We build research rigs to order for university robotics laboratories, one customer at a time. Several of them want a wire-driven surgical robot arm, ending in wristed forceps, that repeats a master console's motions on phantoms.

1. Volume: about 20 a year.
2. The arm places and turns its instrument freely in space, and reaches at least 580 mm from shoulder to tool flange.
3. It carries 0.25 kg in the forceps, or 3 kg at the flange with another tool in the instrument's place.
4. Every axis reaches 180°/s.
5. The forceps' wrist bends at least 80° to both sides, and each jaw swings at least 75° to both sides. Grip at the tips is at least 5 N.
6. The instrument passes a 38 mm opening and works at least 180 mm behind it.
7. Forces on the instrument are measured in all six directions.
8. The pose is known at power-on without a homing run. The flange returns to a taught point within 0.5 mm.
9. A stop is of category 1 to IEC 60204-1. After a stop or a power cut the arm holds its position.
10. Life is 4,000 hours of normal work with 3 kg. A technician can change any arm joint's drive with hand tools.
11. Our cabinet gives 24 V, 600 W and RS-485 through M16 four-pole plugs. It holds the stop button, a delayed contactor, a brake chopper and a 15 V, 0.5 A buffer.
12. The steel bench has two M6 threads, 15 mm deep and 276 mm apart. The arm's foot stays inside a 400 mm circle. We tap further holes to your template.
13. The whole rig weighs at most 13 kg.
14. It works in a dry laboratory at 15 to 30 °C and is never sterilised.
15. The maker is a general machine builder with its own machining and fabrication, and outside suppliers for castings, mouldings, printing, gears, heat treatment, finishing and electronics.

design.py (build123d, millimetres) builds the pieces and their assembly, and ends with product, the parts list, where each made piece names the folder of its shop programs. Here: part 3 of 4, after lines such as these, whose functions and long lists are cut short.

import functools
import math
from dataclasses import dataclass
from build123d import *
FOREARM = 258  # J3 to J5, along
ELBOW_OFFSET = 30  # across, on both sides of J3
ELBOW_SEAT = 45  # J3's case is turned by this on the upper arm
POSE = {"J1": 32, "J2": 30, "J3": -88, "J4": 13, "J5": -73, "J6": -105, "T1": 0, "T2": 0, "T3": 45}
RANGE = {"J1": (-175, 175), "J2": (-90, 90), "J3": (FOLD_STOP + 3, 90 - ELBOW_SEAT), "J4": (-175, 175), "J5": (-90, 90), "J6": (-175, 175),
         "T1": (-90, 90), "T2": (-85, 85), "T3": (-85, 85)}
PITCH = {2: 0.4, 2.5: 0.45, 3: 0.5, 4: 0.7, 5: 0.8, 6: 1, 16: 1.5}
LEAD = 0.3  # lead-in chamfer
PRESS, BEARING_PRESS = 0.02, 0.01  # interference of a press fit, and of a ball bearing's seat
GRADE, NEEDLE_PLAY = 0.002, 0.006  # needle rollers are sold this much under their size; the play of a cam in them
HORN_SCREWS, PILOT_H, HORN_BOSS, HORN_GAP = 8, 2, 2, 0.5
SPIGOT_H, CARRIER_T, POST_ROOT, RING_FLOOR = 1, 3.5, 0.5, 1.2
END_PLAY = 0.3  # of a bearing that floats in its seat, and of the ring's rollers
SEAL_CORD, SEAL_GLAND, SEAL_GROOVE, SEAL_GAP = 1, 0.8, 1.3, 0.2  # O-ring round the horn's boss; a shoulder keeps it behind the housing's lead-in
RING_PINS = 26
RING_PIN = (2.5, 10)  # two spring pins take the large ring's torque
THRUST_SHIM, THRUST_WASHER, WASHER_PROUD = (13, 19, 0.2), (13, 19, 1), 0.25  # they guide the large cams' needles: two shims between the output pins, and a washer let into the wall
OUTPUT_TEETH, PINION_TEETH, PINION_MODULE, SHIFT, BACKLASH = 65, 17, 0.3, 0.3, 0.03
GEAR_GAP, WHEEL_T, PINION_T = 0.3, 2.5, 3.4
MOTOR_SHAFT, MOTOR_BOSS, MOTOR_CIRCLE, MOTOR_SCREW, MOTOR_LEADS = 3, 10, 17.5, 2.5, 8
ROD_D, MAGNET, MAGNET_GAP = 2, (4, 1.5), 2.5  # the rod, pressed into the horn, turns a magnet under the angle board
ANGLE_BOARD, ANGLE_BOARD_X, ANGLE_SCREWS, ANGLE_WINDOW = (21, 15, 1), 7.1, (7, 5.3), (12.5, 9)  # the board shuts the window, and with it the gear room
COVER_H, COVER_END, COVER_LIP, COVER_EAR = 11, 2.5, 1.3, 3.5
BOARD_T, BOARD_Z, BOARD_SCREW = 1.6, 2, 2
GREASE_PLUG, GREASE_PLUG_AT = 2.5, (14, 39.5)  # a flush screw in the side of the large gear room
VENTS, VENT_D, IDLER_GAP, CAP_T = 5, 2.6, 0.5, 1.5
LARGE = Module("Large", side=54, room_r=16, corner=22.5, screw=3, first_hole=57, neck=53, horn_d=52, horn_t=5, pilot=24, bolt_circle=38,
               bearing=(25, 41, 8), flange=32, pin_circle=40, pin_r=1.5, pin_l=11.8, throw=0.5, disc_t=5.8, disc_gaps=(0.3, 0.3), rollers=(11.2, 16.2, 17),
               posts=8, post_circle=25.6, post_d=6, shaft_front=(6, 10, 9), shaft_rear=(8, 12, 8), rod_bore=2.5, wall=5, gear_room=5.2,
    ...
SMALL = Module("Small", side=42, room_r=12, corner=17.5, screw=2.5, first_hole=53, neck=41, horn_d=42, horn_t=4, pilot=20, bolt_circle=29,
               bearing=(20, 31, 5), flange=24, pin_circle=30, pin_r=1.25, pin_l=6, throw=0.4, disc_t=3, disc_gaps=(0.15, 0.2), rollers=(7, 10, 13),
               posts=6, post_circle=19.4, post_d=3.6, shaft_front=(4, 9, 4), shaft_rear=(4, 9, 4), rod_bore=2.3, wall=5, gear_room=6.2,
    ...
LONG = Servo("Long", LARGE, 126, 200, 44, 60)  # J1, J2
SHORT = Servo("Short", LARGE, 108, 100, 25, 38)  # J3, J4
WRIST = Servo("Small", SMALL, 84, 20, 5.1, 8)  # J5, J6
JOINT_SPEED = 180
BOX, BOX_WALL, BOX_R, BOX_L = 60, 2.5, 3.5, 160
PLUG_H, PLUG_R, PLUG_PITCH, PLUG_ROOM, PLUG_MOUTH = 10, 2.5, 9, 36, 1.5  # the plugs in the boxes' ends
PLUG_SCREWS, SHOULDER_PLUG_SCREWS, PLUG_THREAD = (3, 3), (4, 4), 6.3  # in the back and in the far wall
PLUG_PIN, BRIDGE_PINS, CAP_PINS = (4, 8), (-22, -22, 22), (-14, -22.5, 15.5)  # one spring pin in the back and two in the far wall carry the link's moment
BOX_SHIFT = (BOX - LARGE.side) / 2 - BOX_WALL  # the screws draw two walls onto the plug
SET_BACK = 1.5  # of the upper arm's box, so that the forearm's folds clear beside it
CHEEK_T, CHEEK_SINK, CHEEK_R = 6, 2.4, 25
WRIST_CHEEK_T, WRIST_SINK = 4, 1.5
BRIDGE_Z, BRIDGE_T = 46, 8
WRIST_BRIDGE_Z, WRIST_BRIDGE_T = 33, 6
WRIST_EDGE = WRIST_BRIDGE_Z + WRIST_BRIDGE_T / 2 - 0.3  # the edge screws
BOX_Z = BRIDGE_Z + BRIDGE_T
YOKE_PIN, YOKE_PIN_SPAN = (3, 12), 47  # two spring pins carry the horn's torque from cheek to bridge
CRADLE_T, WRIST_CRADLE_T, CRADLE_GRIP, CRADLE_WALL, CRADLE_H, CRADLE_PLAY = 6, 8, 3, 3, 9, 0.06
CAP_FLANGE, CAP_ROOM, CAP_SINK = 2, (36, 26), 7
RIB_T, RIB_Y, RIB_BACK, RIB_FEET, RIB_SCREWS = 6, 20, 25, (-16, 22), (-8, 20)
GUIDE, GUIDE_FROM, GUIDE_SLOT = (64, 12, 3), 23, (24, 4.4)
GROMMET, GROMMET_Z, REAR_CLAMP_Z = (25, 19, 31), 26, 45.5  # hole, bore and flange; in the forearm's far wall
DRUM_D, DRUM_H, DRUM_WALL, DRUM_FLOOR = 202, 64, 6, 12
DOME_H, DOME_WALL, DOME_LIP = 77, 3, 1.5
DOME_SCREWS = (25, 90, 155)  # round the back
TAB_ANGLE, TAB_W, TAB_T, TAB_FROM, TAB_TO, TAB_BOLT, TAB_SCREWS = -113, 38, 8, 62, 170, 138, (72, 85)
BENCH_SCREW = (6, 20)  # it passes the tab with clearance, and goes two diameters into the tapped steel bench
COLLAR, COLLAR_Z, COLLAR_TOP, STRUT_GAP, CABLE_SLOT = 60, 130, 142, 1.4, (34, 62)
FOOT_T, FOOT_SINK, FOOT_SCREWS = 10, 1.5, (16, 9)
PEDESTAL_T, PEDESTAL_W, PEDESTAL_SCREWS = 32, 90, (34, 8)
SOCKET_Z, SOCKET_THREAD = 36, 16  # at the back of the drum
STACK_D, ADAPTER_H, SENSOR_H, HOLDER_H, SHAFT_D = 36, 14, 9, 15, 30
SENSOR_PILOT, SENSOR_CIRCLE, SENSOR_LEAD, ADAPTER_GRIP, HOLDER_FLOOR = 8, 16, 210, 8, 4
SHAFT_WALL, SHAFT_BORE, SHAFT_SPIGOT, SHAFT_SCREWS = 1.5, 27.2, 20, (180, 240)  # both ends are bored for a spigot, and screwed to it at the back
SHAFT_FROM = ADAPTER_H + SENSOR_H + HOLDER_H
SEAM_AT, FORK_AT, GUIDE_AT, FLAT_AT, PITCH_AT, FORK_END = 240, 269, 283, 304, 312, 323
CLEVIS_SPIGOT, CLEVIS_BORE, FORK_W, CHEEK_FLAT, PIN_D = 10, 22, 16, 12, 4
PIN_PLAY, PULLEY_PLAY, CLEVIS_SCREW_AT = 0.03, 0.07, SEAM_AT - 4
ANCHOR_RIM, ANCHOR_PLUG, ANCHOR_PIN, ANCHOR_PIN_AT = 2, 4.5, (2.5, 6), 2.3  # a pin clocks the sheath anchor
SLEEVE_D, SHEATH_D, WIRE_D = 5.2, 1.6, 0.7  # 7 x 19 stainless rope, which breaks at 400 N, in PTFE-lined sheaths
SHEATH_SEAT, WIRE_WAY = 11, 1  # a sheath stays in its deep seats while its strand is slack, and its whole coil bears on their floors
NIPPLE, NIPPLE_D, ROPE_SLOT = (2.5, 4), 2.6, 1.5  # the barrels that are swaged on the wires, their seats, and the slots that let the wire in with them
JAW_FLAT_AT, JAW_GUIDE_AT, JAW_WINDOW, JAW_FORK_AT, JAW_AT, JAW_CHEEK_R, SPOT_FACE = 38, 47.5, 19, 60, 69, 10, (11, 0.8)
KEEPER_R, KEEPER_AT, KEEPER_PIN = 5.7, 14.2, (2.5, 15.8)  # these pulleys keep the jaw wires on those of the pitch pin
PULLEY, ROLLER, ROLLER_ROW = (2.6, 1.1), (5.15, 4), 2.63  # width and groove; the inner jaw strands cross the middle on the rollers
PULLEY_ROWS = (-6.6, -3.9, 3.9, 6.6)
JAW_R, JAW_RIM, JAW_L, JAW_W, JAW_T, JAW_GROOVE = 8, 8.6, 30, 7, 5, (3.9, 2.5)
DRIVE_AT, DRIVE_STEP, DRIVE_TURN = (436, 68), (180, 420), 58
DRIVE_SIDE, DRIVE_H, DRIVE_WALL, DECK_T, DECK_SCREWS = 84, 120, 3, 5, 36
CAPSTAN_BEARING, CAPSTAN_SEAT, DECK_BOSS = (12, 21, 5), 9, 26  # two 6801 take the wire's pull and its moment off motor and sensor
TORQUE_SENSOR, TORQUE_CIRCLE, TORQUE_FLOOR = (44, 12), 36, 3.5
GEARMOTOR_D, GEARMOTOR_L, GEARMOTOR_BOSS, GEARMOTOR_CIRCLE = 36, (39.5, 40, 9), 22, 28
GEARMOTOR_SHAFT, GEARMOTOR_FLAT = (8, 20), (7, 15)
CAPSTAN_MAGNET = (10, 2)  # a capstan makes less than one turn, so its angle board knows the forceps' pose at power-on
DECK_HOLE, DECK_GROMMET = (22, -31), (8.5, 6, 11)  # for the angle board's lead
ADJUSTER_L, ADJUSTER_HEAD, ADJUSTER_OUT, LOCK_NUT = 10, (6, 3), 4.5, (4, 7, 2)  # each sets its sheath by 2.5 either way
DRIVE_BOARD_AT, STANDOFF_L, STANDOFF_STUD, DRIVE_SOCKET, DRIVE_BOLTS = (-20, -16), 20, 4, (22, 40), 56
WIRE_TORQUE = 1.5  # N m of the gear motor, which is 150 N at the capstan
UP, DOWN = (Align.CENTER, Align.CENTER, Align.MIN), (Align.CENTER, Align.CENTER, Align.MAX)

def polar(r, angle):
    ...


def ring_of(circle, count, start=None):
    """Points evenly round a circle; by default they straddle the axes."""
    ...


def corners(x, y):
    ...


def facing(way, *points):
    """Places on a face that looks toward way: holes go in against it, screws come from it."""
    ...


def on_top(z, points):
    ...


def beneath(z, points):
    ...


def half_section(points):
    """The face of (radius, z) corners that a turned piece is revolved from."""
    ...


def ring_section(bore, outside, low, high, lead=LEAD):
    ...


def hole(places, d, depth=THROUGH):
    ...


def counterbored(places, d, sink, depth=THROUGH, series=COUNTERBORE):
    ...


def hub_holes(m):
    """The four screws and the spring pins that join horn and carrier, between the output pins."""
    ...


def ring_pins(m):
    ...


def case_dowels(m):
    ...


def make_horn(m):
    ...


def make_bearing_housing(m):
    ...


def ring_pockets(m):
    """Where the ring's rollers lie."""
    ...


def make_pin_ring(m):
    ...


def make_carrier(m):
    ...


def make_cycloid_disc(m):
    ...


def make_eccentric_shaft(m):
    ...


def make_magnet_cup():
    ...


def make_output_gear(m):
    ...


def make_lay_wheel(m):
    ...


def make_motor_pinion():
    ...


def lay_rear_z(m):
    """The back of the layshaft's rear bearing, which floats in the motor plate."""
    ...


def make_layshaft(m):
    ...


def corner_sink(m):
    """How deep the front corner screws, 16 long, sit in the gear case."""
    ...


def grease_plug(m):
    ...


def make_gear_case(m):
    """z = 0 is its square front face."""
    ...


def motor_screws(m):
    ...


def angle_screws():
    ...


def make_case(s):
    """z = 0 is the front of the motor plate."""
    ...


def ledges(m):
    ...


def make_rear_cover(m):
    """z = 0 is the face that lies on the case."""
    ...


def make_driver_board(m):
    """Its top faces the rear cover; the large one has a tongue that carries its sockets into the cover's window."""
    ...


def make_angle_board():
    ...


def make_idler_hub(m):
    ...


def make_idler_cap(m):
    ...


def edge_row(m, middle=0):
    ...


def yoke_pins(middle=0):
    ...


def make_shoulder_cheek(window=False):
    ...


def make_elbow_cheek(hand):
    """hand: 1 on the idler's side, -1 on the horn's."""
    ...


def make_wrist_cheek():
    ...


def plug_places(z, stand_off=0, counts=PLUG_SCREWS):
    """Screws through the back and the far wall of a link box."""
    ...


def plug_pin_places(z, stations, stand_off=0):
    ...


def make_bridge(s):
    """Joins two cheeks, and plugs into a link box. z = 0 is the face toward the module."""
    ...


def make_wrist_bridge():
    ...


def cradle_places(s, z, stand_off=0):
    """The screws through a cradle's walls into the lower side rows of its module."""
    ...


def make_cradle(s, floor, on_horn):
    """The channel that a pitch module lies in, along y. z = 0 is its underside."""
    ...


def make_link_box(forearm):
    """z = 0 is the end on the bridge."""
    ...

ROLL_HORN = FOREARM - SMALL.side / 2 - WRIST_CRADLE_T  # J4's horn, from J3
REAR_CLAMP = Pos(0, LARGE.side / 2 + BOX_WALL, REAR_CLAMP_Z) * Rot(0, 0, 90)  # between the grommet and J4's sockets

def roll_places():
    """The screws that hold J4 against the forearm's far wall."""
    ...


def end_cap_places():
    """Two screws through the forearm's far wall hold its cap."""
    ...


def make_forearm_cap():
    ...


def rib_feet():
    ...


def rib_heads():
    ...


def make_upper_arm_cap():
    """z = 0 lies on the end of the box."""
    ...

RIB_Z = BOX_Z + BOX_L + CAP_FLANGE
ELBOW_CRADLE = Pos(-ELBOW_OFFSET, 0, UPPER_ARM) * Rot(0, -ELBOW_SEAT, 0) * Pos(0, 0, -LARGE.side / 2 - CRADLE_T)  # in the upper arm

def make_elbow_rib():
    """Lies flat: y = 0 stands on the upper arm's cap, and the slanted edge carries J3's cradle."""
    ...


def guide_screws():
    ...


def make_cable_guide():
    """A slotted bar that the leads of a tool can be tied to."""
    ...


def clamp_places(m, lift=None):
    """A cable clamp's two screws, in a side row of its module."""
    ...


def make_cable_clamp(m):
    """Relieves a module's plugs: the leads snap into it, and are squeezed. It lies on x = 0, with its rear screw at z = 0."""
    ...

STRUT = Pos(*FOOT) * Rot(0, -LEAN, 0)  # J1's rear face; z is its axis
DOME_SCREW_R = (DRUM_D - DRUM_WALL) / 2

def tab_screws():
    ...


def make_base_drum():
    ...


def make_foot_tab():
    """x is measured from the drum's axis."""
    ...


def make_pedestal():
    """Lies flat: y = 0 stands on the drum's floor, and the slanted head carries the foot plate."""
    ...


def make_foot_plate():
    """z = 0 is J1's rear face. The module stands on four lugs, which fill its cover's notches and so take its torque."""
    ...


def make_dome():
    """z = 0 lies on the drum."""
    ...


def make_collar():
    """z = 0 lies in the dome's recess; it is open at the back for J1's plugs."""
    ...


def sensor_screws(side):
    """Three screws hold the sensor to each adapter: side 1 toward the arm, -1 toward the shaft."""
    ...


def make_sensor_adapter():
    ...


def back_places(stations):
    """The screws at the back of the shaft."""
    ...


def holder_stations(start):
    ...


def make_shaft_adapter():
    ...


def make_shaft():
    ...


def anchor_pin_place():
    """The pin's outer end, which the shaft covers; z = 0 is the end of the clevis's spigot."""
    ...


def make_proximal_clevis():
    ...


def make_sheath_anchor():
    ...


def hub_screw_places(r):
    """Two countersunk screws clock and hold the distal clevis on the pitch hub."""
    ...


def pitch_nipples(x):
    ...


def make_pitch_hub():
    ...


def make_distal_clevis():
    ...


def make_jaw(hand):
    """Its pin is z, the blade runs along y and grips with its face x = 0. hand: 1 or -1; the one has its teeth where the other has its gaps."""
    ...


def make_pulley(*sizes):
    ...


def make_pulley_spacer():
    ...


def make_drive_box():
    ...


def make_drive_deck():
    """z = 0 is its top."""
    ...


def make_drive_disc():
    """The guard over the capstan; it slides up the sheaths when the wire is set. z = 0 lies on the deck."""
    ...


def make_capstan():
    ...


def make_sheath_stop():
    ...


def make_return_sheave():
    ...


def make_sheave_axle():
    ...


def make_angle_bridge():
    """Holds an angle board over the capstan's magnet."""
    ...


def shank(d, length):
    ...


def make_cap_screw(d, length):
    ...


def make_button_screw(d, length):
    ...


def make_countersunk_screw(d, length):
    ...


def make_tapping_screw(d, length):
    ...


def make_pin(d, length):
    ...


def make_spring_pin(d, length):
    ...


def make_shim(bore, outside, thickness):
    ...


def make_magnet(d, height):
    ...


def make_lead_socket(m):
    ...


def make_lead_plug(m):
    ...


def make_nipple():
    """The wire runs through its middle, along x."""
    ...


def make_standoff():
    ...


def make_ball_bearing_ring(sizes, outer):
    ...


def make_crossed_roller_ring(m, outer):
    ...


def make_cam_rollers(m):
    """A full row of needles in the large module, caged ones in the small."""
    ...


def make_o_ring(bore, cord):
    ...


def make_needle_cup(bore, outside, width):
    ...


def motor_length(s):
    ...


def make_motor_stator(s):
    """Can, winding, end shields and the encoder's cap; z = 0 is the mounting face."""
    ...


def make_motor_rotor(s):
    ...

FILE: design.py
def make_force_sensor():
    with BuildPart() as sensor:
        revolve(half_section(ring_section(SENSOR_PILOT, STACK_D, 0, SENSOR_H, 0.5)), Axis.Z)
        counterbored(on_top(SENSOR_H, sensor_screws(1)), 3, SENSOR_H - 3)
        hole(on_top(SENSOR_H, sensor_screws(-1)), 3, 6)
    return sensor.part


def make_torque_sensor():
    """A hollow flange that carries the gearmotor and reads its reaction; z = 0 lies under the deck."""
    with BuildPart() as sensor:
        revolve(half_section(ring_section(GEARMOTOR_BOSS + 0.1, TORQUE_SENSOR[0], -TORQUE_SENSOR[1], 0, 0.5)), Axis.Z)
        hole(on_top(0, [(0, 0)]), DECK_BOSS + 2, TORQUE_SENSOR[1] - TORQUE_FLOOR)
        hole(on_top(0, ring_of(TORQUE_CIRCLE, 4)), 3, 6)
        counterbored(on_top(0, ring_of(GEARMOTOR_CIRCLE, 4, 0)), 3, TORQUE_SENSOR[1] - TORQUE_FLOOR)
    return sensor.part


def make_gearmotor_case():
    gear, can, encoder = GEARMOTOR_L
    r = GEARMOTOR_D / 2
    with BuildPart() as case:
        revolve(half_section([(0, 2), (GEARMOTOR_BOSS / 2, 2, LEAD), (GEARMOTOR_BOSS / 2, 0), (r, 0, 0.4), (r, -gear), (r - 0.3, -gear), (r - 0.3, -gear - can, 0.8),
                              (r - 1.5, -gear - can), (r - 1.5, -gear - can - encoder), (0, -gear - can - encoder)]), Axis.Z)
        hole(on_top(2, [(0, 0)]), GEARMOTOR_SHAFT[0] + 0.1, 9)
        hole(on_top(-6.9, [(0, 0)]), GEARMOTOR_BOSS + 0.2, 2.2)  # the last planet carrier turns here
        hole(on_top(0, ring_of(GEARMOTOR_CIRCLE, 4, 0)), 3, 6.5)
    return case.part


def make_gearmotor_shaft():
    d, length = GEARMOTOR_SHAFT
    with BuildPart() as shaft:
        revolve(half_section([(0, length), (d / 2, length, 0.4), (d / 2, -7), (GEARMOTOR_BOSS / 2, -7), (GEARMOTOR_BOSS / 2, -9), (0, -9)]), Axis.Z)
        with Locations((GEARMOTOR_FLAT[0], 0, length)):
            Box(d, d, GEARMOTOR_FLAT[1], align=DOWN, mode=Mode.SUBTRACT)  # the flat
    return shaft.part


def make_wire_adjuster():
    """A hollow M4 screw: the sheath goes in at its hexagon head, and ends near its tip."""
    with BuildPart() as adjuster:
        with BuildSketch():
            RegularPolygon(ADJUSTER_HEAD[0] / 2, 6, major_radius=False)
        extrude(amount=ADJUSTER_HEAD[1])
        revolve(half_section([(0, 0), (LOCK_NUT[0] / 2, 0), *shank(LOCK_NUT[0], ADJUSTER_L)]), Axis.Z)
        hole(on_top(ADJUSTER_HEAD[1], [(0, 0)]), WIRE_WAY)
        hole(on_top(ADJUSTER_HEAD[1], [(0, 0)]), SHEATH_D + 0.2, SHEATH_SEAT)
    return adjuster.part


def make_nut(d, across, height):
    with BuildPart() as nut:
        with BuildSketch():
            RegularPolygon(across / 2, 6, major_radius=False)
            Circle(d / 2, mode=Mode.SUBTRACT)
        extrude(amount=height)
    return nut.part


def make_grommet(sizes, wall):
    """z = 0 is the wall's outer face."""
    waist, bore, flange = (d / 2 for d in sizes)
    with BuildPart() as grommet:
        revolve(half_section([(bore, 2, 0.4), (flange, 2, 0.6), (flange, 0), (waist, 0), (waist, -wall), (flange, -wall),
                              (flange, -wall - 2, 0.6), (bore, -wall - 2, 0.4)]), Axis.Z)
    return grommet.part

def make_panel_socket():
    with BuildPart() as socket:
        revolve(half_section([(0, 2), (6.5, 2), (6.5, 12), (8, 12, 0.5), (8, 3), (10.5, 3, 0.5), (10.5, 0), (SOCKET_THREAD / 2, 0), (SOCKET_THREAD / 2, -10, 0.5), (0, -10)]), Axis.Z)
        with Locations((0, 0, 2)):
            with PolarLocations(3.5, 4, 45):
                Cylinder(1, 7, align=UP)
    return socket.part


# ================================================================ parts list
PIECES, MAKERS = {}, {}
AL, HARD_AL, GEAR_STEEL = "aluminium 6061-T6", "aluminium 7075-T6", "case-hardening steel 16MnCr5"
BLACK, DARK = "#1c1c1e anodised aluminium", "#333336 anodised aluminium"
TAN, ORANGE, SILVER = "#d2b184 anodised aluminium", "#f08a00 anodised aluminium", "#cfcfd2 anodised aluminium"
GREY, WHITE, BEIGE, GOLDEN = "#77716f paint", "white plastic", "#d9bf98 plastic", "#ec9010 passivated stainless steel"


def made(name, material, finish, make, *sizes):
    PIECES[name] = {"folder": name.lower().replace(" ", "_"), "material": material, "finish": finish}
    MAKERS[name] = functools.partial(make, *sizes)
    return name


def bought(name, what, make, *sizes, **more):
    PIECES[name] = {"bought": what, **more}
    MAKERS[name] = functools.partial(make, *sizes)
    return name


def threads(d, points, z, depth, male=False):
    return [{"male": male, "d": d, "pitch": PITCH[d], "from": [x, y, z], "to": [x, y, z - depth]} for x, y in points]


def screw(kind, d, length, finish="blackened steel"):
    standard, make = {"Cap": ("ISO4762", make_cap_screw), "Button": ("ISO7380", make_button_screw),
                      "Centre": ("ISO7380", make_button_screw), "Countersunk": ("ISO10642", make_countersunk_screw)}[kind]
    return bought(f"{kind} screw M{d}x{length}, thread lock", f"{standard} M{d}x{length}", make, d, length, finish=finish)


def tapping_screw(d, length):
    return bought(f"Tapping screw {d}x{length}", f"TAPPING {d}x{length}", make_tapping_screw, d, length, finish="zinc steel")


def pin(name, d, length):
    return bought(name, f"ISO2338 {d}x{length}", make_pin, d, length, material="stainless steel 303", finish="steel")


def dowel(d, length):
    return bought(f"Dowel {d}x{length}", f"hardened dowel pin {d} m6 x {length}, steel, ISO 8734", make_pin, d, length,
                  material="hardened steel, 60 HRC", finish="ground steel", grams=round(0.0062 * d * d * length, 2))


def spring_pin(d, length):
    """It is sold 5 to 10% over its size, and takes up what two drilled holes stray."""
    return bought(f"Spring pin {d}x{length}", f"coiled spring pin {d} x {length}, ISO 8750", make_spring_pin, d, length,
                  material="spring steel, 45 HRC", finish="blackened steel", grams=round(0.004 * d * d * length, 2))


def needle_cup(sizes):
    number = f"HK{sizes[0]:02d}{sizes[2]:02d}"
    return bought(f"Needle bearing {number}", "drawn cup needle bearing {}, {} x {} x {}".format(number, *sizes), make_needle_cup, *sizes,
                  material="bearing steel", finish="bright steel", grams=2.6)


def magnet(name, d, height):
    return bought(name, f"NdFeB disc magnet {d} x {height}, N35SH, diametrically magnetised", make_magnet, d, height,
                  material="sintered NdFeB", finish="nickel", grams=round(0.0059 * d * d * height, 2))


def ball_bearing(sizes):
    """Its inner and its outer ring."""
    number = {(3, 7): 683, (4, 9): 684, (8, 16): 688, (3, 8): 693, (4, 11): 694, (5, 13): 695, (10, 19): 6800, (12, 21): 6801}[sizes[:2]]
    grams = {693: 0.8, 694: 1.7, 695: 2.4}.get(number)
    what = "deep groove ball bearing {}ZZ, {} x {} x {}".format(number, *sizes) if grams else f"BEARING {number}"
    more = lambda share: {"material": "bearing steel", "finish": "ground steel", "grams": round(share * grams, 2)} if grams else {}
    return [bought(f"Bearing {number} {side} ring", what, make_ball_bearing_ring, sizes, side == "outer", **more(share)) for side, share in (("inner", 0.3), ("outer", 0.7))]


def motor(s):
    """Its stator and its rotor."""
    m = s.size
    kind = "coreless DC motor" if m is SMALL else "brushless motor with Hall sensors"
    rated, speed, grams = {200: (0.12, 16000, 300), 100: (0.064, 16000, 210), 20: (0.022, 9200, 70)}[s.watts]
    what = f"{kind} {m.motor_d} x {motor_length(s):g}, 24 V {s.watts} W, {rated} N m, {speed} rpm, with through shaft and incremental encoder"
    return (bought(f"Motor {s.watts} W stator", what, make_motor_stator, s, material="steel and copper", finish="steel", grams=round(0.7 * grams),
                   threads=threads(MOTOR_SCREW, ring_of(MOTOR_CIRCLE, 2, 0), 0, 4)),
            bought(f"Motor {s.watts} W rotor", what, make_motor_rotor, s, material="steel", finish="steel", grams=round(0.3 * grams)))


def list_module(m):
    n, (bore, outside, width) = m.name, m.bearing
    made(f"{n} horn", HARD_AL, DARK, make_horn, m)
    made(f"{n} bearing housing", HARD_AL, BLACK, make_bearing_housing, m)
    made(f"{n} pin ring", "alloy steel 42CrMo4", "blackened steel", make_pin_ring, m)
    made(f"{n} carrier", "alloy steel 42CrMo4", "ground steel", make_carrier, m)
    made(f"{n} cycloid disc", "bearing steel 100Cr6", "ground steel", make_cycloid_disc, m)
    made(f"{n} eccentric shaft", "bearing steel 100Cr6", "ground steel", make_eccentric_shaft, m)
    made(f"{n} output gear", GEAR_STEEL, "steel", make_output_gear, m)
    made(f"{n} layshaft", GEAR_STEEL, "steel", make_layshaft, m)
    made(f"{n} lay wheel", GEAR_STEEL, "steel", make_lay_wheel, m)
    made(f"{n} gear case", AL, DARK, make_gear_case, m)
    made(f"{n} rear cover", HARD_AL, BLACK, make_rear_cover, m)
    made(f"{n} driver board", "FR4", "green", make_driver_board, m)
    made(f"{n} idler hub", HARD_AL, BLACK, make_idler_hub, m)
    made(f"{n} idler cap", AL, DARK, make_idler_cap, m)
    made(f"{n} cable clamp", "PA12", "black plastic", make_cable_clamp, m)
    what = f"crossed roller bearing {bore} x {outside} x {width}, {'split outer ring, 3.83' if m is LARGE else 'one-piece rings, 1.29'} kN"
    for side, grams in (("inner", 21 if m is LARGE else 6), ("outer", 29 if m is LARGE else 8)):
        bought(f"{n} crossed roller bearing {side} ring", what, make_crossed_roller_ring, m, side == "outer", material="bearing steel", finish="ground steel", grams=grams)
    track, disc_bore, count = m.rollers
    kind = "full complement of needle rollers" if m is LARGE else "needle roller and cage assembly"
    bought(f"{n} cam rollers", f"{kind} {track} x {disc_bore} x {m.disc_t}, {count} rollers of {(disc_bore - track) / 2:g}, grade 2", make_cam_rollers, m,
           material="bearing steel", finish="steel", grams=3.8 if m is LARGE else 0.7)
    bought(f"{n} ring roller", f"needle roller {2 * m.pin_r:g} x {m.pin_l}, grade 2", make_pin, 2 * m.pin_r - GRADE, m.pin_l,
           material="bearing steel, 60 HRC", finish="ground steel", grams=0.65 if m is LARGE else 0.23)
    bought(f"{n} output seal", f"ORING {m.flange}x{SEAL_CORD}", make_o_ring, m.flange, SEAL_CORD, material="FKM rubber", finish="black rubber")
    bought(f"{n} angle rod", f"ground straight pin {ROD_D + PRESS} h6 x {rod_length(m)}", make_pin, ROD_D + PRESS, rod_length(m), material="stainless steel 303", finish="steel", grams=round(0.025 * rod_length(m), 1))
    series, grams = ("XT30(2+2), 15 A", 2.5) if m is LARGE else ("Pico-Lock 2.0, 4 poles, 5.5 A", 0.3)
    bought(f"{n} lead socket", f"board connector {series}", make_lead_socket, m, material="PA66 and brass", finish="black plastic", grams=grams)
    bought(f"{n} lead plug", f"keyed cable connector {series}", make_lead_plug, m, material="PA66 and brass", finish="black plastic", grams=grams)


def rod_length(m):
    return 37 if m is LARGE else 26


for size in (LARGE, SMALL):
    list_module(size)
for servo in (LONG, SHORT, WRIST):
    made(f"{servo.name} case", AL, DARK, make_case, servo)
for washer, sizes in (("Thrust shim", THRUST_SHIM), ("Thrust washer", THRUST_WASHER)):
    bought(washer, "shim washer {} x {} x {}, DIN 988".format(*sizes), make_shim, *sizes, material="hardened spring steel", finish="bright steel", grams=1.2 * sizes[2])
made("Fused driver board", "FR4", "green", make_driver_board, LARGE)  # J4's, which feeds the thin lead to the wrist
made("Motor pinion", GEAR_STEEL, "steel", make_motor_pinion)
made("Angle board", "FR4", "green", make_angle_board)
made("Magnet cup", "brass C360", "brass", make_magnet_cup)
magnet("Encoder magnet", *MAGNET)

made("Base drum", AL, GREY, make_base_drum)
made("Foot tab", "mild steel S235", "zinc steel", make_foot_tab)
bought("Bench screw", "ISO4762 M{}x{}".format(*BENCH_SCREW), make_cap_screw, *BENCH_SCREW, finish="blackened steel")
made("Pedestal", AL, "aluminium", make_pedestal)
made("Foot plate", AL, BLACK, make_foot_plate)
made("Dome", "PA12", GREY, make_dome)
made("Collar", "PA12", "#3a3a3a paint", make_collar)
bought("Supply socket", "panel socket M16, 4 poles, 24 V 16 A and RS-485", make_panel_socket, material="brass", finish="nickel", grams=22,
       threads=[{"male": True, "d": SOCKET_THREAD, "pitch": PITCH[SOCKET_THREAD], "from": [0, 0, 0], "to": [0, 0, -10]}])
bought("Socket nut", "panel nut M16 x 1.5", make_nut, SOCKET_THREAD, 19, 3, material="brass", finish="nickel", grams=3,
       threads=[{"male": False, "d": SOCKET_THREAD, "pitch": PITCH[SOCKET_THREAD], "from": [0, 0, 0], "to": [0, 0, 3]}])

made("Shoulder cradle", AL, DARK, make_cradle, LONG, CRADLE_T, True)
made("Shoulder idler cheek", AL, DARK, make_shoulder_cheek)
made("Shoulder horn cheek", AL, DARK, make_shoulder_cheek, True)
made("Shoulder bridge", AL, DARK, make_bridge, LONG)
made("Upper arm box", "aluminium 6063-T6", DARK, make_link_box, False)
made("Upper arm cap", AL, DARK, make_upper_arm_cap)
made("Elbow rib", AL, BLACK, make_elbow_rib)
made("Elbow cradle", AL, DARK, make_cradle, SHORT, CRADLE_T, False)
made("Elbow idler cheek", AL, DARK, make_elbow_cheek, 1)
made("Elbow horn cheek", AL, DARK, make_elbow_cheek, -1)
made("Elbow bridge", AL, BLACK, make_bridge, SHORT)
made("Cable guide", AL, DARK, make_cable_guide)
made("Forearm box", "aluminium 6063-T6", DARK, make_link_box, True)
made("Forearm cap", "PA12", "black plastic", make_forearm_cap)
bought("Grommet", "rubber grommet for a 25 mm hole, 25 x 19, 2.5 mm panel", make_grommet, GROMMET, BOX_WALL, material="rubber", finish="black rubber", grams=3, flexible=True)
made("Wrist cradle", AL, BLACK, make_cradle, WRIST, WRIST_CRADLE_T, True)
made("Wrist cheek", AL, DARK, make_wrist_cheek)
made("Wrist bridge", AL, DARK, make_wrist_bridge)

made("Sensor adapter", AL, SILVER, make_sensor_adapter)
bought("Force sensor", "six-axis force and torque sensor 36 x 9, 100 N, 5 N m, 24 V, RS-485", make_force_sensor, material="aluminium", finish="#b9b9bc anodised aluminium",
       grams=30, threads=threads(3, sensor_screws(-1), SENSOR_H, 6))
made("Shaft adapter", AL, SILVER, make_shaft_adapter)
made("Shaft", AL, TAN, make_shaft)
made("Sheath anchor", AL, "aluminium", make_sheath_anchor)
made("Proximal clevis", HARD_AL, TAN, make_proximal_clevis)
made("Pitch hub", HARD_AL, TAN, make_pitch_hub)
made("Distal clevis", HARD_AL, ORANGE, make_distal_clevis)
made("Jaw", "stainless steel 420", GOLDEN, make_jaw, 1)
made("Mating jaw", "stainless steel 420", GOLDEN, make_jaw, -1)
made("Pulley", "acetal (POM)", BEIGE, make_pulley, *PULLEY)
made("Crossing roller", "acetal (POM)", BEIGE, make_pulley, *ROLLER)
made("Keeper pulley", "acetal (POM)", BEIGE, make_pulley, *PULLEY, KEEPER_R, KEEPER_PIN[0])
made("Pulley spacer", "acetal (POM)", BEIGE, make_pulley_spacer)
pin("Guide pin", PIN_D, 30)
pin("Pivot pin", PIN_D, 2 * CHEEK_FLAT)
pin("Jaw guide pin", PIN_D, 22)
pin("Anchor pin", *ANCHOR_PIN)
bought("Keeper pin", "needle roller {} x {}, stainless".format(*KEEPER_PIN), make_pin, *KEEPER_PIN, material="stainless steel 440C, 58 HRC", finish="ground steel", grams=0.6)

made("Drive box", "PA12", WHITE, make_drive_box)
made("Drive deck", AL, "white paint", make_drive_deck)
made("Drive disc", "PA12", WHITE, make_drive_disc)
made("Capstan", AL, "aluminium", make_capstan)
made("Sheath stop", AL, "aluminium", make_sheath_stop)
made("Return sheave", AL, "aluminium", make_return_sheave)
made("Sheave axle", "stainless steel 303", "steel", make_sheave_axle)
made("Angle bridge", AL, "aluminium", make_angle_bridge)
bought("Deck grommet", "rubber grommet for an 8.5 mm hole, 8.5 x 6, 5 mm panel", make_grommet, DECK_GROMMET, DECK_T, material="rubber", finish="black rubber", grams=0.5, flexible=True)
magnet("Capstan magnet", *CAPSTAN_MAGNET)
bought("Drive bench screw", "ISO4762 M5x12", make_cap_screw, 5, 12, finish="blackened steel")
bought("Barrel nipple", "swaged barrel nipple {} x {} for {} wire rope".format(*NIPPLE, WIRE_D), make_nipple, material="stainless steel 303", finish="steel", grams=0.15)
bought("Standoff", f"hex standoff M{BOARD_SCREW} x {STANDOFF_L}, male and female", make_standoff, material="brass", finish="nickel", grams=2.3,
       threads=threads(BOARD_SCREW, [(0, 0)], 0, STANDOFF_STUD, male=True) + threads(BOARD_SCREW, [(0, 0)], STANDOFF_L, STANDOFF_STUD + 1))
bought("Torque sensor", "reaction torque sensor 44 x 12, 2 N m, 3.3 V, amplified", make_torque_sensor, material="aluminium", finish="red anodised aluminium", grams=45,
       threads=threads(3, ring_of(TORQUE_CIRCLE, 4), 0, 6))
GEARMOTOR = f"planetary gear motor {GEARMOTOR_D} mm, 24 V, 50 rpm, {WIRE_TORQUE} N m, encoder"
bought("Wire motor case", GEARMOTOR, make_gearmotor_case, material="steel and zinc", finish="steel", grams=330, threads=threads(3, ring_of(GEARMOTOR_CIRCLE, 4, 0), 0, 6.5))
bought("Wire motor shaft", GEARMOTOR, make_gearmotor_shaft, material="steel C45", finish="steel", grams=16)
bought("Wire adjuster", f"Bowden barrel adjuster M4 x {ADJUSTER_L}, bore {WIRE_WAY}, for a {SHEATH_D} sheath, seat {SHEATH_SEAT} deep", make_wire_adjuster, material="brass", finish="brass", grams=2,
       threads=[{"male": True, "d": 4, "pitch": PITCH[4], "from": [0, 0, 0], "to": [0, 0, -ADJUSTER_L]}])
bought("Lock nut", "ISO4035 M4", make_nut, *LOCK_NUT, finish="zinc steel")


AHEAD, BEHIND = (0, 0, 1), (0, 0, -1)
FLIP = Rot(180, 0, 0)
SOCKETS_BACK = Rot(0, 0, 90)  # a roll module's sockets look toward +y


def pitch_module(axis, s):
    """A pitch module's place: its horn looks toward +y, its sockets toward +x."""
    return axis * Pos(0, s.span / 2, 0) * Rot(-90, 0, 0)


BENCH_TOP = Pos(0, 0, BENCH_SCREW[1] - TAB_T)  # the rig stands on this; the bench screws end at z = 0
J1_FOOT = BENCH_TOP * STRUT
J1 = J1_FOOT * Pos(0, 0, LONG.length)
SHOULDER = J1 * Rot(0, 0, POSE["J1"])
J2 = SHOULDER * Pos(0, 0, CRADLE_T + LARGE.side / 2)
UPPER = J2 * Rot(0, POSE["J2"], 0)
UPPER_BOX = UPPER * Pos(SET_BACK, 0, BOX_Z)
J3 = UPPER * ELBOW_CRADLE * Pos(0, 0, CRADLE_T + LARGE.side / 2)
FORE = J3 * Rot(0, POSE["J3"] + ELBOW_SEAT, 0)
FORE_BOX = FORE * Pos(ELBOW_OFFSET, 0, 0)
J4 = FORE_BOX * Pos(0, 0, ROLL_HORN)
WRIST_BASE = J4 * Rot(0, 0, POSE["J4"])
J5 = WRIST_BASE * Pos(0, 0, FOREARM - ROLL_HORN)
HAND = J5 * Rot(0, POSE["J5"], 0)
J6 = HAND * Pos(0, 0, WRIST_BRIDGE_Z + WRIST_BRIDGE_T + WRIST.length)
TOOL = J6 * Rot(0, 0, POSE["J6"])
HEAD = TOOL * Pos(0, 0, PITCH_AT) * Rot(POSE["T1"], 0, 0)
JAW_PIN = HEAD * Pos(0, 0, JAW_AT)
JAWS = [JAW_PIN * Rot(0, POSE[name], 0) * Rot(0, 0, turn) * Rot(90, 0, 0) for name, turn in (("T2", 180), ("T3", 0))]
DRIVES = [BENCH_TOP * Pos(DRIVE_AT[0] + k * DRIVE_STEP[0], DRIVE_AT[1] + k * DRIVE_STEP[1]) * Rot(0, 0, DRIVE_TURN) for k in range(3)]


def point(frame, *xyz):
    return [round(v, 4) for v in (frame * Pos(*xyz)).position]


def direction(frame, way=(0, 0, 1)):
    return [round(v, 7) for v in ((frame * Pos(*way)).position - frame.position).normalized()]


# ================================================================ putting it together
PLACES, BODIES, MODULES, DRIVERS, JOINS, JOINTS, COUPLES, MOTORS, GROUPS = {}, {"base": []}, {}, {}, [], [], [], [], []


class Bench:
    """The steps that build the rig, or a group that is built aside."""

    def __init__(self, name=None):
        self.name, self.steps = name, []

    def put_unit(self, parts, way, travel):
        """parts: (piece, place, body), which go in as one; way is in the first one's own axes."""
        names = []
        for piece, place, body in parts:
            PLACES.setdefault(piece, []).append(place)
            names.append(f"{piece}-{len(PLACES[piece])}")
            BODIES.setdefault(body, []).append(names[-1])
        self.steps.append({"put": names, "from": direction(parts[0][1], way), "travel": travel} if self.steps else {"put": names})
        return names

    def put(self, piece, place, body, way=(0, 0, 1), travel=25, **joins):
        """joins: press=, glue= name what it is fast to."""
        (name,) = self.put_unit([(piece, place, body)], way, travel)
        JOINS.extend([name, other, how] for how, other in joins.items())
        return name

    def screws(self, piece, frame, places, body):
        """Screws that come from one side go in in one step."""
        sides = {}
        for place in places:
            sides.setdefault(tuple(direction(place)), []).append((piece, frame * place, body))
        return [name for parts in sides.values() for name in self.put_unit(parts, (0, 0, 1), MAKERS[piece].args[1] + 1)]

    def bearing(self, sizes, place, shaft_body, seat_body, way):
        return self.put_unit([(ring, place, body) for ring, body in zip(ball_bearing(sizes), (shaft_body, seat_body))], way, 25)

    def put_group(self, group, frame, way, travel):
        GROUPS.append({"group": group.name, "steps": group.steps})
        self.steps.append({"put": [f"@{group.name}"], **({"from": direction(frame, way), "travel": travel} if self.steps else {})})


def hinge(name, on, moves, frame, way=(0, 0, 1)):
    JOINTS.append({"name": name, "type": "hinge", "on": on, "moves": moves, "at": point(frame, 0, 0, 0), "axis": direction(frame, way)})
    if name in RANGE:
        JOINTS[-1]["range"] = [end - POSE[name] for end in RANGE[name]]


def meshed(a, b, teeth):
    """Places for two gears in mesh: a tooth of the first points into a gap of the second."""
    toward = math.degrees(math.atan2(b[1] - a[1], b[0] - a[0]))
    return Pos(*a) * Rot(0, 0, toward), Pos(*b) * Rot(0, 0, toward + 180 + 180 / teeth)


def socket_place(joint, side):
    """side: 1 for the lead that comes in, -1 for the one that goes on."""
    m, board, *_ = DRIVERS[joint]
    return board * Pos(m.socket_at[0], -side * m.socket_at[1], BOARD_T)


def build_driver(joint, m, place, body):
    bench, sockets = Bench(f"{joint} driver"), {}
    DRIVERS[joint] = m, place, body, sockets
    board = bench.put("Fused driver board" if joint == "J4" else f"{m.name} driver board", place, body)
    for side in (1, -1):
        sockets[side] = bench.put(f"{m.name} lead socket", socket_place(joint, side), body, solder=board)
    return bench


def plug_in(bench, joint, sides=(1, -1)):
    m, _, body, sockets = DRIVERS[joint]
    for side in sides:
        bench.put(f"{m.name} lead plug", socket_place(joint, side), body, (1, 0, 0), 14, **{"press" if m is LARGE else "snap": sockets[side]})


def build_module(joint, s, frame, turn, fixed, moving, rear_screws=True):
    """One servo module, built outward from its gear case, so that no press bears on balls. turn: how far the horn stands turned on the case."""
    m, n, bench = s.size, s.size.name, Bench(f"{joint} module")
    at = lambda z, place=Pos(): frame * Pos(0, 0, -z) * place
    out, crank = Rot(0, 0, turn), -(RING_PINS - 1) * turn
    eccentric_body, lay_body, rotor_body = (f"{joint} {part}" for part in ("eccentric", "layshaft", "rotor"))
    hub_screws, hub_pins = hub_holes(m)
    press = lambda *pairs: JOINS.extend([a, b, "press"] for a, b in pairs)
    lay_place, gear_place = meshed(m.lay_at, (0, 0), OUTPUT_TEETH)
    pinion_place, wheel_place = meshed((m.motor_x, 0), m.lay_at, m.wheel_teeth)
    front_disc, rear_disc = ((at(m.lobes_z + m.disc_gaps[0] + k * (m.disc_t + m.disc_gaps[1]), Rot(0, 0, crank + 180 * k) * Pos(m.throw, 0) * Rot(0, 0, turn - crank)),
                              f"{joint} disc {k + 1}") for k in (0, 1))

    def shim(group, k):
        """In front of the k-th disc."""
        if m is LARGE:
            group.put("Thrust shim", at(m.lobes_z + m.disc_gaps[0] / 2 + k * (m.disc_t + m.disc_gaps[1])), moving)

    # output: the crossed roller bearing between horn and carrier, behind its seal
    output, flange = Bench(f"{joint} output"), Bench(f"{joint} horn")
    output.put(f"{n} bearing housing", at(m.horn_t + HORN_GAP), fixed)
    output.put_unit([(f"{n} crossed roller bearing {side} ring", at(m.flange_z), body) for side, body in (("inner", moving), ("outer", fixed))], BEHIND, 20)
    horn = flange.put(f"{n} horn", at(0, out), moving)
    flange.put(f"{n} output seal", at(m.bearing_z - SEAL_CORD / 2 - 0.1), moving, BEHIND)  # greased
    rod = flange.put(f"{n} angle rod", at(m.rod_z), moving, BEHIND, press=horn)
    output.put_group(flange, frame, AHEAD, 45)
    carrier = output.put(f"{n} carrier", at(m.lobes_z, out), moving, BEHIND, 45)
    output.screws(screw("Cap", m.inner_screw, 12 if m is LARGE else 10), at(m.lobes_z, out), beneath(m.hub_sink, hub_screws), moving)
    for x, y in hub_pins:
        press((output.put(spring_pin(*m.hub_pins[:2]), at(m.bearing_z + m.hub_pins[1] / 2, out * Pos(x, y)), moving, BEHIND, press=horn), carrier))
    output.screws(screw("Centre", 3, 6, "stainless steel"), at(0), on_top(PILOT_H, [(0, 0)]), moving)

    # eccentric shaft; its gear is pressed on while its front end is free to stand on an anvil
    eccentric = Bench(f"{joint} eccentric shaft")
    gear_case = bench.put(f"{n} gear case", at(m.neck_z), fixed)
    for x, y in case_dowels(m):
        bench.put(dowel(*m.case_dowel), at(m.case_z + SPIGOT_H + m.case_dowel[1] / 2, Pos(x, y)), fixed, BEHIND, press=gear_case)
    lay_inner, lay_outer = bench.bearing(m.lay_front, at(m.room_z, Pos(*m.lay_at)), lay_body, fixed, BEHIND)
    shaft = eccentric.put(f"{n} eccentric shaft", at(m.lobes_z, Rot(0, 0, crank)), eccentric_body)
    shim(eccentric, 1)
    eccentric.put(f"{n} cam rollers", *front_disc)  # grease holds loose needles on their cam
    eccentric.put(f"{n} cam rollers", *rear_disc, BEHIND)
    for group, holder, sizes, z, body, way in ((output, carrier, m.shaft_front, m.lobes_z, moving, 1), (bench, gear_case, m.shaft_rear, m.wall_z + m.shaft_rear[2], fixed, -1)):
        if m is LARGE:
            group.put(needle_cup(sizes), at(z), body, (0, 0, -way), 35, press=holder)
        else:
            press((eccentric.bearing(sizes, at(z), eccentric_body, body, (0, 0, way))[0], shaft))
    if m is LARGE:
        bench.put("Thrust washer", at(m.wall_z - WASHER_PROUD + THRUST_WASHER[2] / 2), fixed)
    discs = [None, bench.put(f"{n} cycloid disc", *rear_disc)]
    bench.put_group(eccentric, frame, AHEAD, 30)
    gear = bench.put(f"{n} output gear", at(m.room_z + GEAR_GAP, gear_place), eccentric_body, BEHIND, press=shaft)

    # cycloidal stage: two discs, half a turn apart, roll on the ring's rollers, in grease
    discs[0] = bench.put(f"{n} cycloid disc", *front_disc)
    shim(bench, 0)
    rollers = Bench(f"{joint} pin ring")
    ring = rollers.put(f"{n} pin ring", at(m.lobes_z), fixed)
    teeth = rollers.put_unit([(f"{n} ring roller", at(m.wall_z - END_PLAY, Pos(x, y)), fixed) for x, y in ring_pockets(m)[0]], BEHIND, 15)
    bench.put_group(rollers, frame, AHEAD, 25)
    bench.put_group(output, frame, AHEAD, 40)
    bench.screws(screw("Cap", m.inner_screw, 25 if m is LARGE else 14), at(m.room_z), beneath(m.ring_sink, ring_of(m.ring_circle, m.ring_screws)), fixed)
    for x, y in ring_pins(m):
        press((bench.put(spring_pin(*RING_PIN), at(m.room_z, Pos(x, y)), fixed, BEHIND, press=ring), gear_case))
    hinge(eccentric_body, fixed, eccentric_body, frame)
    for place, body in (front_disc, rear_disc):
        hinge(body, eccentric_body, body, place)

    # two spur stages; the layshaft gets its wheel and rear bearing aside, and slides into the front one
    lay = Bench(f"{joint} lay gear")
    layshaft = lay.put(f"{n} layshaft", at(m.room_z, lay_place), lay_body)
    wheel = lay.put(f"{n} lay wheel", at(m.wheel_z, wheel_place), lay_body, BEHIND, press=layshaft)
    press((lay.bearing(m.lay_rear, at(lay_rear_z(m), Pos(*m.lay_at)), lay_body, fixed, BEHIND)[0], layshaft))
    JOINS.extend([[lay_outer, gear_case, "press"], [lay_inner, layshaft, "glue"]])
    bench.put_group(lay, frame, BEHIND, 25)
    target = Bench(f"{joint} magnet")
    cup = target.put("Magnet cup", at(m.rod_z), moving, glue=rod)
    target.put("Encoder magnet", at(m.rod_z + MAGNET[1]), moving, BEHIND, glue=cup)
    bench.put_group(target, frame, BEHIND, 10)

    # case with motor and angle board
    drive, rear_half = Bench(f"{joint} motor"), Bench(f"{joint} case")
    stator, rotor = drive.put_unit([(part, at(m.motor_z, Pos(m.motor_x, 0)), body) for part, body in zip(motor(s), (fixed, rotor_body))], BEHIND, 0)
    pinion = drive.put("Motor pinion", at(m.wheel_z, pinion_place), rotor_body, press=rotor)  # the shaft's rear end stands on an anvil, so the motor's bearings take no force
    rear_half.put(f"{s.name} case", at(m.case_z), fixed)
    rear_half.put_group(drive, frame, BEHIND, s.length - 30)
    rear_half.screws(screw("Countersunk", MOTOR_SCREW, 6), at(m.case_z), on_top(0, motor_screws(m)), fixed)
    rear_half.put("Angle board", at(m.case_z), fixed, (0.3, 0, 1))
    rear_half.screws(screw("Cap", BOARD_SCREW, 4), at(m.case_z), on_top(ANGLE_BOARD[2], angle_screws()), fixed)
    bench.put_group(rear_half, frame, BEHIND, 25)
    bench.screws(screw("Cap", m.screw, 16), at(m.neck_z), on_top(-corner_sink(m), corners(m.corner, m.corner)), fixed)
    if m is LARGE:
        bench.screws(screw("Countersunk", GREASE_PLUG, *((8, "stainless steel") if joint == "J1" else (6,))), at(m.neck_z), grease_plug(m), fixed)

    # rear cover with the driver board; the leads are long enough to be plugged while it is held off
    lid = Bench(f"{joint} cover")
    cover = lid.put(f"{n} rear cover", at(s.cover_z), fixed)
    lid.put_group(build_driver(joint, m, at(s.cover_z + BOARD_Z - BOARD_T, FLIP), fixed), frame, AHEAD, 25)
    lid.screws(screw("Cap", BOARD_SCREW, 5), at(s.cover_z), on_top(BOARD_T - BOARD_Z, ledges(m)), fixed)
    bench.put_group(lid, frame, BEHIND, 15)
    if rear_screws:
        bench.screws(screw("Cap", m.screw, 8), at(s.cover_z), beneath(-COVER_EAR, corners(m.corner, m.corner)), fixed)

    MODULES[joint] = s, frame, fixed
    hinge(joint, fixed, moving, frame)
    hinge(lay_body, fixed, lay_body, at(m.room_z, lay_place))
    hinge(rotor_body, fixed, rotor_body, at(m.motor_z, pinion_place))
    lobes, meshing = RING_PINS - 1, teeth[round(crank * RING_PINS / 360) % RING_PINS]  # the roller that lies deepest in the front disc
    COUPLES.extend([
        *[{"follows": f"{joint} disc {k + 1}", "drive": joint, "ratio": RING_PINS, "between": [disc, carrier], "planet": True} for k, disc in enumerate(discs)],
        {"follows": eccentric_body, "drive": f"{joint} disc 1", "ratio": -lobes / RING_PINS, "between": [discs[0], meshing], "planet": True},
        {"follows": lay_body, "drive": eccentric_body, "ratio": -OUTPUT_TEETH / m.lay_teeth, "between": [layshaft, gear]},
        {"follows": rotor_body, "drive": lay_body, "ratio": -m.wheel_teeth / PINION_TEETH, "between": [pinion, wheel]}])
    MOTORS.append({"joint": joint, "by": [stator, rotor], "rated": s.rated, "peak": s.peak, "speed": JOINT_SPEED, "brake": False})
    return bench, cover


def clamp_place(joint):
    """On the last two side holes before the module's sockets; J4's lies on the forearm's wall."""
    s, frame, _ = MODULES[joint]
    return frame * Pos(s.size.side / 2 + BOX_WALL * (joint == "J4"), 0, -s.side_holes[-1])


def fit_clamp(bench, joint):
    s, _, body = MODULES[joint]
    bench.put(f"{s.size.name} cable clamp", clamp_place(joint), body, (1, 0, 0), 10)
    bench.screws(screw("Button", s.size.screw, 10 if joint == "J4" else 8 if s.size is LARGE else 6), clamp_place(joint), clamp_places(s.size), body)
    plug_in(bench, joint)

def build_pitch_joint(bench, joint, s, axis, turn, fixed, moving):
    """Lays a module in its cradle and gives it its idler."""
    m, frame = s.size, pitch_module(axis, s)
    module, cover = build_module(joint, s, frame, turn, fixed, moving)
    hub_place = frame * Rot(0, 0, turn) * Pos(0, 0, -s.span) * FLIP
    module.put(f"{m.name} idler hub", hub_place, moving)
    inner, _ = module.bearing(m.idler_bearing, hub_place * Pos(0, 0, PILOT_H - m.idler_bearing[2]), fixed, moving, (0, 0, 1))
    JOINS.append([inner, cover, "press"])  # the outer ring floats in the hub, so that the yoke doesn't strain the horn's bearing
    module.put(f"{m.name} idler cap", hub_place * Pos(0, 0, PILOT_H), fixed)
    module.screws(screw("Centre", 3, 6, "stainless steel"), hub_place, on_top(PILOT_H + CAP_T, [(0, 0)]), fixed)
    if m is LARGE:
        guide = frame * Location(Plane((-m.side / 2, -m.corner, -GUIDE_FROM), (0, 0, -1), (-1, 0, 0)))
        module.put("Cable guide", guide, fixed)
        module.screws(screw("Button", 3, 8), guide, on_top(GUIDE[2], guide_screws()), fixed)
    fit_clamp(module, joint)
    bench.put_group(module, axis, (0, 0, 1), 40)
    bench.screws(screw("Button", m.screw, 8 if m is LARGE else 6), axis, cradle_places(s, -m.side / 2), fixed)


def build_yoke(bench, s, link, body, put_bridge, cheeks, offset=0):
    """The horn's cheek first, then the bridge, then the idler's cheek."""
    m = s.size
    thick, sink, edge_sink, edge_y = (CHEEK_T, CHEEK_SINK, CHEEK_SINK, BRIDGE_Z + BRIDGE_T / 2) if m is LARGE else (WRIST_CHEEK_T, 0, WRIST_SINK, WRIST_EDGE)
    for cheek, hand in zip(cheeks, (-1, 1)):
        place = link * Location(Plane((0, -hand * s.span / 2, 0), (hand, 0, 0), (0, -hand, 0)))
        plate = bench.put(cheek, place, body)
        bench.screws(screw("Cap", m.screw, 8), place, on_top(thick - sink, ring_of(m.bolt_circle, HORN_SCREWS)), body)
        if hand < 0:
            bridge = put_bridge()
            for x in yoke_pins(-offset) * (m is LARGE):
                JOINS.append([bench.put(spring_pin(*YOKE_PIN), place * Pos(x, edge_y, thick - YOKE_PIN[1]), body, press=bridge), plate, "press"])
        bench.screws(screw("Cap", m.screw, 8), place, on_top(thick - edge_sink, [(x, edge_y) for x in edge_row(m, hand * offset)]), body)
    return bridge


def build_base(bench):
    """The strut is screwed to the drum from below before the drum goes on the bench."""
    stand = Bench("stand")
    stand.put("Base drum", BENCH_TOP, "base")
    for turn in (0, 180):
        stand.put("Foot tab", BENCH_TOP * Rot(0, 0, TAB_ANGLE + turn), "base", (1, 0, 0), 50)
    stand.screws(screw("Cap", 5, 10), BENCH_TOP, on_top(DRUM_FLOOR, tab_screws()), "base")
    stand.put("Supply socket", BENCH_TOP * facing((0, 1, 0), (0, DRUM_D / 2, SOCKET_Z))[0], "base")
    strut = Bench("strut")
    strut.put("Pedestal", BENCH_TOP * Pos(0, 0, DRUM_FLOOR) * Rot(90, 0, 0), "base")
    strut.put("Foot plate", J1_FOOT, "base")
    strut.screws(screw("Cap", 5, 12), J1_FOOT, on_top(-5.5, corners(*FOOT_SCREWS)), "base")
    module, _ = build_module("J1", LONG, J1 * SOCKETS_BACK, POSE["J1"], "base", "shoulder", rear_screws=False)
    strut.put_group(module, J1_FOOT, (0, 0, 1), 20)
    strut.screws(screw("Cap", 3, 25), J1_FOOT, beneath(FOOT_SINK - FOOT_T, corners(LARGE.corner, LARGE.corner)), "base")
    stand.put_group(strut, BENCH_TOP, (0, 0, 1), DRUM_H)
    stand.screws(screw("Cap", 6, 16), BENCH_TOP, beneath(6.5, corners(*PEDESTAL_SCREWS)), "base")
    bench.put_group(stand, BENCH_TOP, (0, 0, 1), DRUM_H)
    bench.screws("Bench screw", BENCH_TOP, on_top(TAB_T, [polar(TAB_BOLT, TAB_ANGLE + turn) for turn in (0, 180)]), "base")
    dome = bench.put("Dome", BENCH_TOP * Pos(0, 0, DRUM_H), "base")
    bench.steps[-1] = {"put": [dome], "path": [[0, 0, DOME_LIP + 0.2], [200 * v for v in direction(J1_FOOT)]]}
    bench.screws(screw("Cap", 3, 10), BENCH_TOP, on_top(DRUM_H + 5, [polar(DOME_SCREW_R, a) for a in DOME_SCREWS]), "base")
    bench.put("Collar", BENCH_TOP * Pos(0, 0, COLLAR_Z), "base", direction(J1_FOOT), 150, glue=dome)
    fit_clamp(bench, "J1")


def build_arm(bench):
    horn_screws = ring_of(LARGE.bolt_circle, HORN_SCREWS)
    box_screw, off_plug = screw("Button", 3, 8), Pos(-BOX_SHIFT, -BOX_SHIFT)

    def fasten_box(tube, plug, frame, body, counts=PLUG_SCREWS, stations=BRIDGE_PINS):
        """The screws go in loose, and are tightened once the spring pins have aligned the box; frame is the middle of the plug."""
        bench.screws(box_screw, frame, plug_places(0, BOX_WALL, counts), body)
        for place in plug_pin_places(0, stations, BOX_WALL - PLUG_PIN[1]):
            JOINS.append([bench.put(spring_pin(*PLUG_PIN), frame * place, body, travel=10, press=plug), tube, "press"])

    bench.put("Shoulder cradle", SHOULDER, "shoulder")
    bench.screws(screw("Cap", 3, 8), SHOULDER, on_top(CRADLE_GRIP, horn_screws), "shoulder")
    build_pitch_joint(bench, "J2", LONG, J2, POSE["J2"], "shoulder", "upper arm")
    shoulder_bridge = build_yoke(bench, LONG, UPPER, "upper arm", lambda: bench.put("Shoulder bridge", UPPER * Pos(0, 0, BRIDGE_Z), "upper arm"), ("Shoulder horn cheek", "Shoulder idler cheek"))
    upper_tube = bench.put("Upper arm box", UPPER_BOX * off_plug, "upper arm")
    fasten_box(upper_tube, shoulder_bridge, UPPER_BOX * Pos(0, 0, PLUG_H / 2), "upper arm", SHOULDER_PLUG_SCREWS)

    seat_group, cap = Bench("elbow seat"), UPPER_BOX * Pos(0, 0, BOX_L)
    upper_cap = seat_group.put("Upper arm cap", cap, "upper arm")
    for way in (1, -1):
        seat_group.put("Elbow rib", UPPER * Pos(0, way * RIB_Y, RIB_Z) * Rot(90, 0, 0), "upper arm", (0, 1, 0))
    seat_group.screws(screw("Cap", 3, 10), cap, beneath(CAP_SINK - PLUG_H, rib_feet()), "upper arm")
    seat_group.put("Elbow cradle", UPPER * ELBOW_CRADLE, "upper arm")
    seat_group.screws(screw("Cap", 3, 8), UPPER * ELBOW_CRADLE, on_top(CRADLE_GRIP, rib_heads()), "upper arm")
    build_pitch_joint(seat_group, "J3", SHORT, J3, POSE["J3"] + ELBOW_SEAT, "upper arm", "forearm")
    bench.put_group(seat_group, UPPER, (0, 0, 1), 25)
    fasten_box(upper_tube, upper_cap, cap * Pos(0, 0, -PLUG_H / 2), "upper arm", stations=CAP_PINS)
    elbow_bridge = build_yoke(bench, SHORT, FORE, "forearm", lambda: bench.put("Elbow bridge", FORE_BOX * Pos(0, 0, BRIDGE_Z), "forearm"), ("Elbow horn cheek", "Elbow idler cheek"), ELBOW_OFFSET)

    forearm, box = Bench("forearm box"), FORE_BOX * Pos(0, 0, BOX_Z)
    tube = forearm.put("Forearm box", box * off_plug, "forearm")
    forearm.put("Grommet", box * off_plug * facing((0, 1, 0), (0, BOX / 2, GROMMET_Z))[0], "forearm", travel=10, snap=tube)
    forearm.put("Large cable clamp", box * REAR_CLAMP, "forearm", (1, 0, 0), 10)
    forearm.screws(tapping_screw(2.9, 6.5), box * REAR_CLAMP, clamp_places(LARGE), "forearm")
    bench.put_group(forearm, box, (0, 0, 1), 25)
    fasten_box(tube, elbow_bridge, box * Pos(0, 0, PLUG_H / 2), "forearm")
    module, _ = build_module("J4", SHORT, J4 * SOCKETS_BACK, POSE["J4"], "forearm", "wrist")
    bench.put_group(module, J4, (0, 0, 1), 110)
    bench.screws(box_screw, box, [p for p in roll_places() if p.position.X < 0 or p.position.Z > ROLL_HORN - BOX_Z - SHORT.side_holes[-2]], "forearm")
    fit_clamp(bench, "J4")
    bench.put("Forearm cap", box * Pos(0, 0, BOX_L) * off_plug, "forearm", travel=30)
    bench.screws(tapping_screw(2.2, 6.5), box * Pos(0, 0, BOX_L) * off_plug, end_cap_places(), "forearm")

    bench.put("Wrist cradle", WRIST_BASE, "wrist")
    bench.screws(screw("Cap", 3, 8), WRIST_BASE, on_top(CRADLE_GRIP, horn_screws), "wrist")
    build_pitch_joint(bench, "J5", WRIST, J5, POSE["J5"], "wrist", "hand")
    hand, bridge = Bench("hand"), HAND * Pos(0, 0, WRIST_BRIDGE_Z)
    hand.put("Wrist bridge", bridge, "hand")
    module, _ = build_module("J6", WRIST, J6 * SOCKETS_BACK, POSE["J6"], "hand", "instrument", rear_screws=False)
    hand.put_group(module, HAND, (0, 0, 1), 20)
    hand.screws(screw("Cap", SMALL.screw, 20), bridge, beneath(WRIST_SINK, corners(SMALL.corner, SMALL.corner)), "hand")
    fit_clamp(hand, "J6")
    build_yoke(bench, WRIST, HAND, "hand", lambda: bench.put_group(hand, HAND, (0, 0, 1), 25), ("Wrist cheek", "Wrist cheek"))


def pulleys(bench, piece, frame, rows, body, way):
    """A row of idlers along the frame's z. In a fork it goes in on a short slave pin, which its own pin then pushes out."""
    for z in rows:
        idler = f"{piece.lower()} {len(PLACES.get(piece, ())) + 1}"
        bench.put(piece, frame * Pos(0, 0, z), idler, way)
        hinge(idler, body, idler, frame * Pos(0, 0, z))


def build_instrument(bench):
    hinge("T1", "instrument", "forceps head", HEAD, (1, 0, 0))
    hinge("T2", "forceps head", "jaw 1", JAW_PIN, (0, 1, 0))
    JOINTS[-1]["after"] = {"T3": RANGE["T3"][1] - POSE["T3"]}  # each jaw swings as far as the other lets it
    hinge("T3", "forceps head", "jaw 2", JAW_PIN, (0, 1, 0))
    JOINTS[-1]["after"] = {"T2": RANGE["T2"][0] - POSE["T2"]}

    at = lambda z: TOOL * Pos(0, 0, z)
    bench.put("Sensor adapter", TOOL, "instrument")
    bench.screws(screw("Cap", SMALL.screw, 12), TOOL, on_top(ADAPTER_GRIP, ring_of(SMALL.bolt_circle, HORN_SCREWS)), "instrument")
    bench.put("Force sensor", at(ADAPTER_H), "instrument")
    bench.screws(screw("Cap", 3, 8), at(ADAPTER_H), on_top(3, sensor_screws(1)), "instrument")
    adapter = at(ADAPTER_H + SENSOR_H)
    bench.put("Shaft adapter", adapter, "instrument")
    bench.screws(screw("Cap", 3, 8), adapter, on_top(HOLDER_FLOOR, sensor_screws(-1)), "instrument")

    head, along_y, along_x = Bench("forceps head"), Rot(-90, 0, 0), Rot(0, 90, 0)
    clevis = head.put("Distal clevis", HEAD, "forceps head")
    guide = HEAD * Pos(0, 0, JAW_GUIDE_AT) * along_y
    pulleys(head, "Pulley", guide, PULLEY_ROWS[::3], "forceps head", (1, 0, 0))
    pulleys(head, "Crossing roller", guide, (-ROLLER_ROW, ROLLER_ROW), "forceps head", (1, 0, 0))
    head.put("Jaw guide pin", guide * Pos(0, 0, -11), "forceps head", press=clevis)
    pair = Bench("jaws")
    for k, (piece, place) in enumerate(zip(("Jaw", "Mating jaw"), JAWS)):
        pair.put(piece, place, f"jaw {k + 1}")
        pair.put("Barrel nipple", place * Pos(0, JAW_R, (JAW_W + NIPPLE[1]) / 2), f"jaw {k + 1}", travel=10)
    head.put_group(pair, HEAD, (0, 0, 1), 25)
    head.put("Pivot pin", JAW_PIN * along_y * Pos(0, 0, -CHEEK_FLAT), "forceps head", press=clevis)
    hub = head.put("Pitch hub", HEAD, "forceps head", BEHIND)
    head.screws(screw("Countersunk", 2.5, 8, "stainless steel"), HEAD, hub_screw_places(SHAFT_D / 2), "forceps head")
    head.put_unit([("Barrel nipple", HEAD * Location(Plane(place.position, (0, 1, 0), (1, 0, 0))), "forceps head") for place in pitch_nipples(0)], AHEAD, 10)
    keepers = HEAD * Pos(0, 0, KEEPER_AT) * along_x
    head.put("Keeper pin", keepers * Pos(0, 0, -KEEPER_PIN[1] / 2), "forceps head", press=hub)
    pulleys(head, "Keeper pulley", keepers, PULLEY_ROWS[2:], "forceps head", AHEAD)
    pulleys(head, "Keeper pulley", keepers, PULLEY_ROWS[1::-1], "forceps head", BEHIND)

    forceps = Bench("forceps")
    fork = forceps.put("Proximal clevis", at(SEAM_AT), "instrument")
    forceps.put("Sheath anchor", at(SEAM_AT - CLEVIS_SPIGOT), "instrument", BEHIND)
    forceps.put("Anchor pin", at(SEAM_AT - CLEVIS_SPIGOT) * anchor_pin_place() * Pos(0, 0, -ANCHOR_PIN[1]), "instrument", press=fork)
    pulleys(forceps, "Pulley", at(GUIDE_AT) * along_x, PULLEY_ROWS, "instrument", (0, 1, 0))
    forceps.put("Pulley spacer", at(GUIDE_AT) * along_x, "instrument", (0, 1, 0))
    forceps.put("Guide pin", at(GUIDE_AT) * along_x * Pos(0, 0, -15), "instrument", travel=32, press=fork)
    forceps.put_group(head, TOOL, (0, 0, 1), 30)
    pulleys(forceps, "Pulley", at(PITCH_AT) * along_x, PULLEY_ROWS, "instrument", (0, 1, 0))
    forceps.put("Pivot pin", at(PITCH_AT) * along_x * Pos(0, 0, -CHEEK_FLAT), "instrument", press=fork)
    forceps.put("Shaft", at(SHAFT_FROM), "instrument", BEHIND)
    forceps.screws(screw("Button", 2.5, 4), TOOL, back_places([CLEVIS_SCREW_AT]), "instrument")
    bench.put_group(forceps, TOOL, (0, 0, 1), SHAFT_SPIGOT + 5)
    bench.screws(screw("Button", 2.5, 4), TOOL, back_places(holder_stations(SHAFT_FROM)), "instrument")
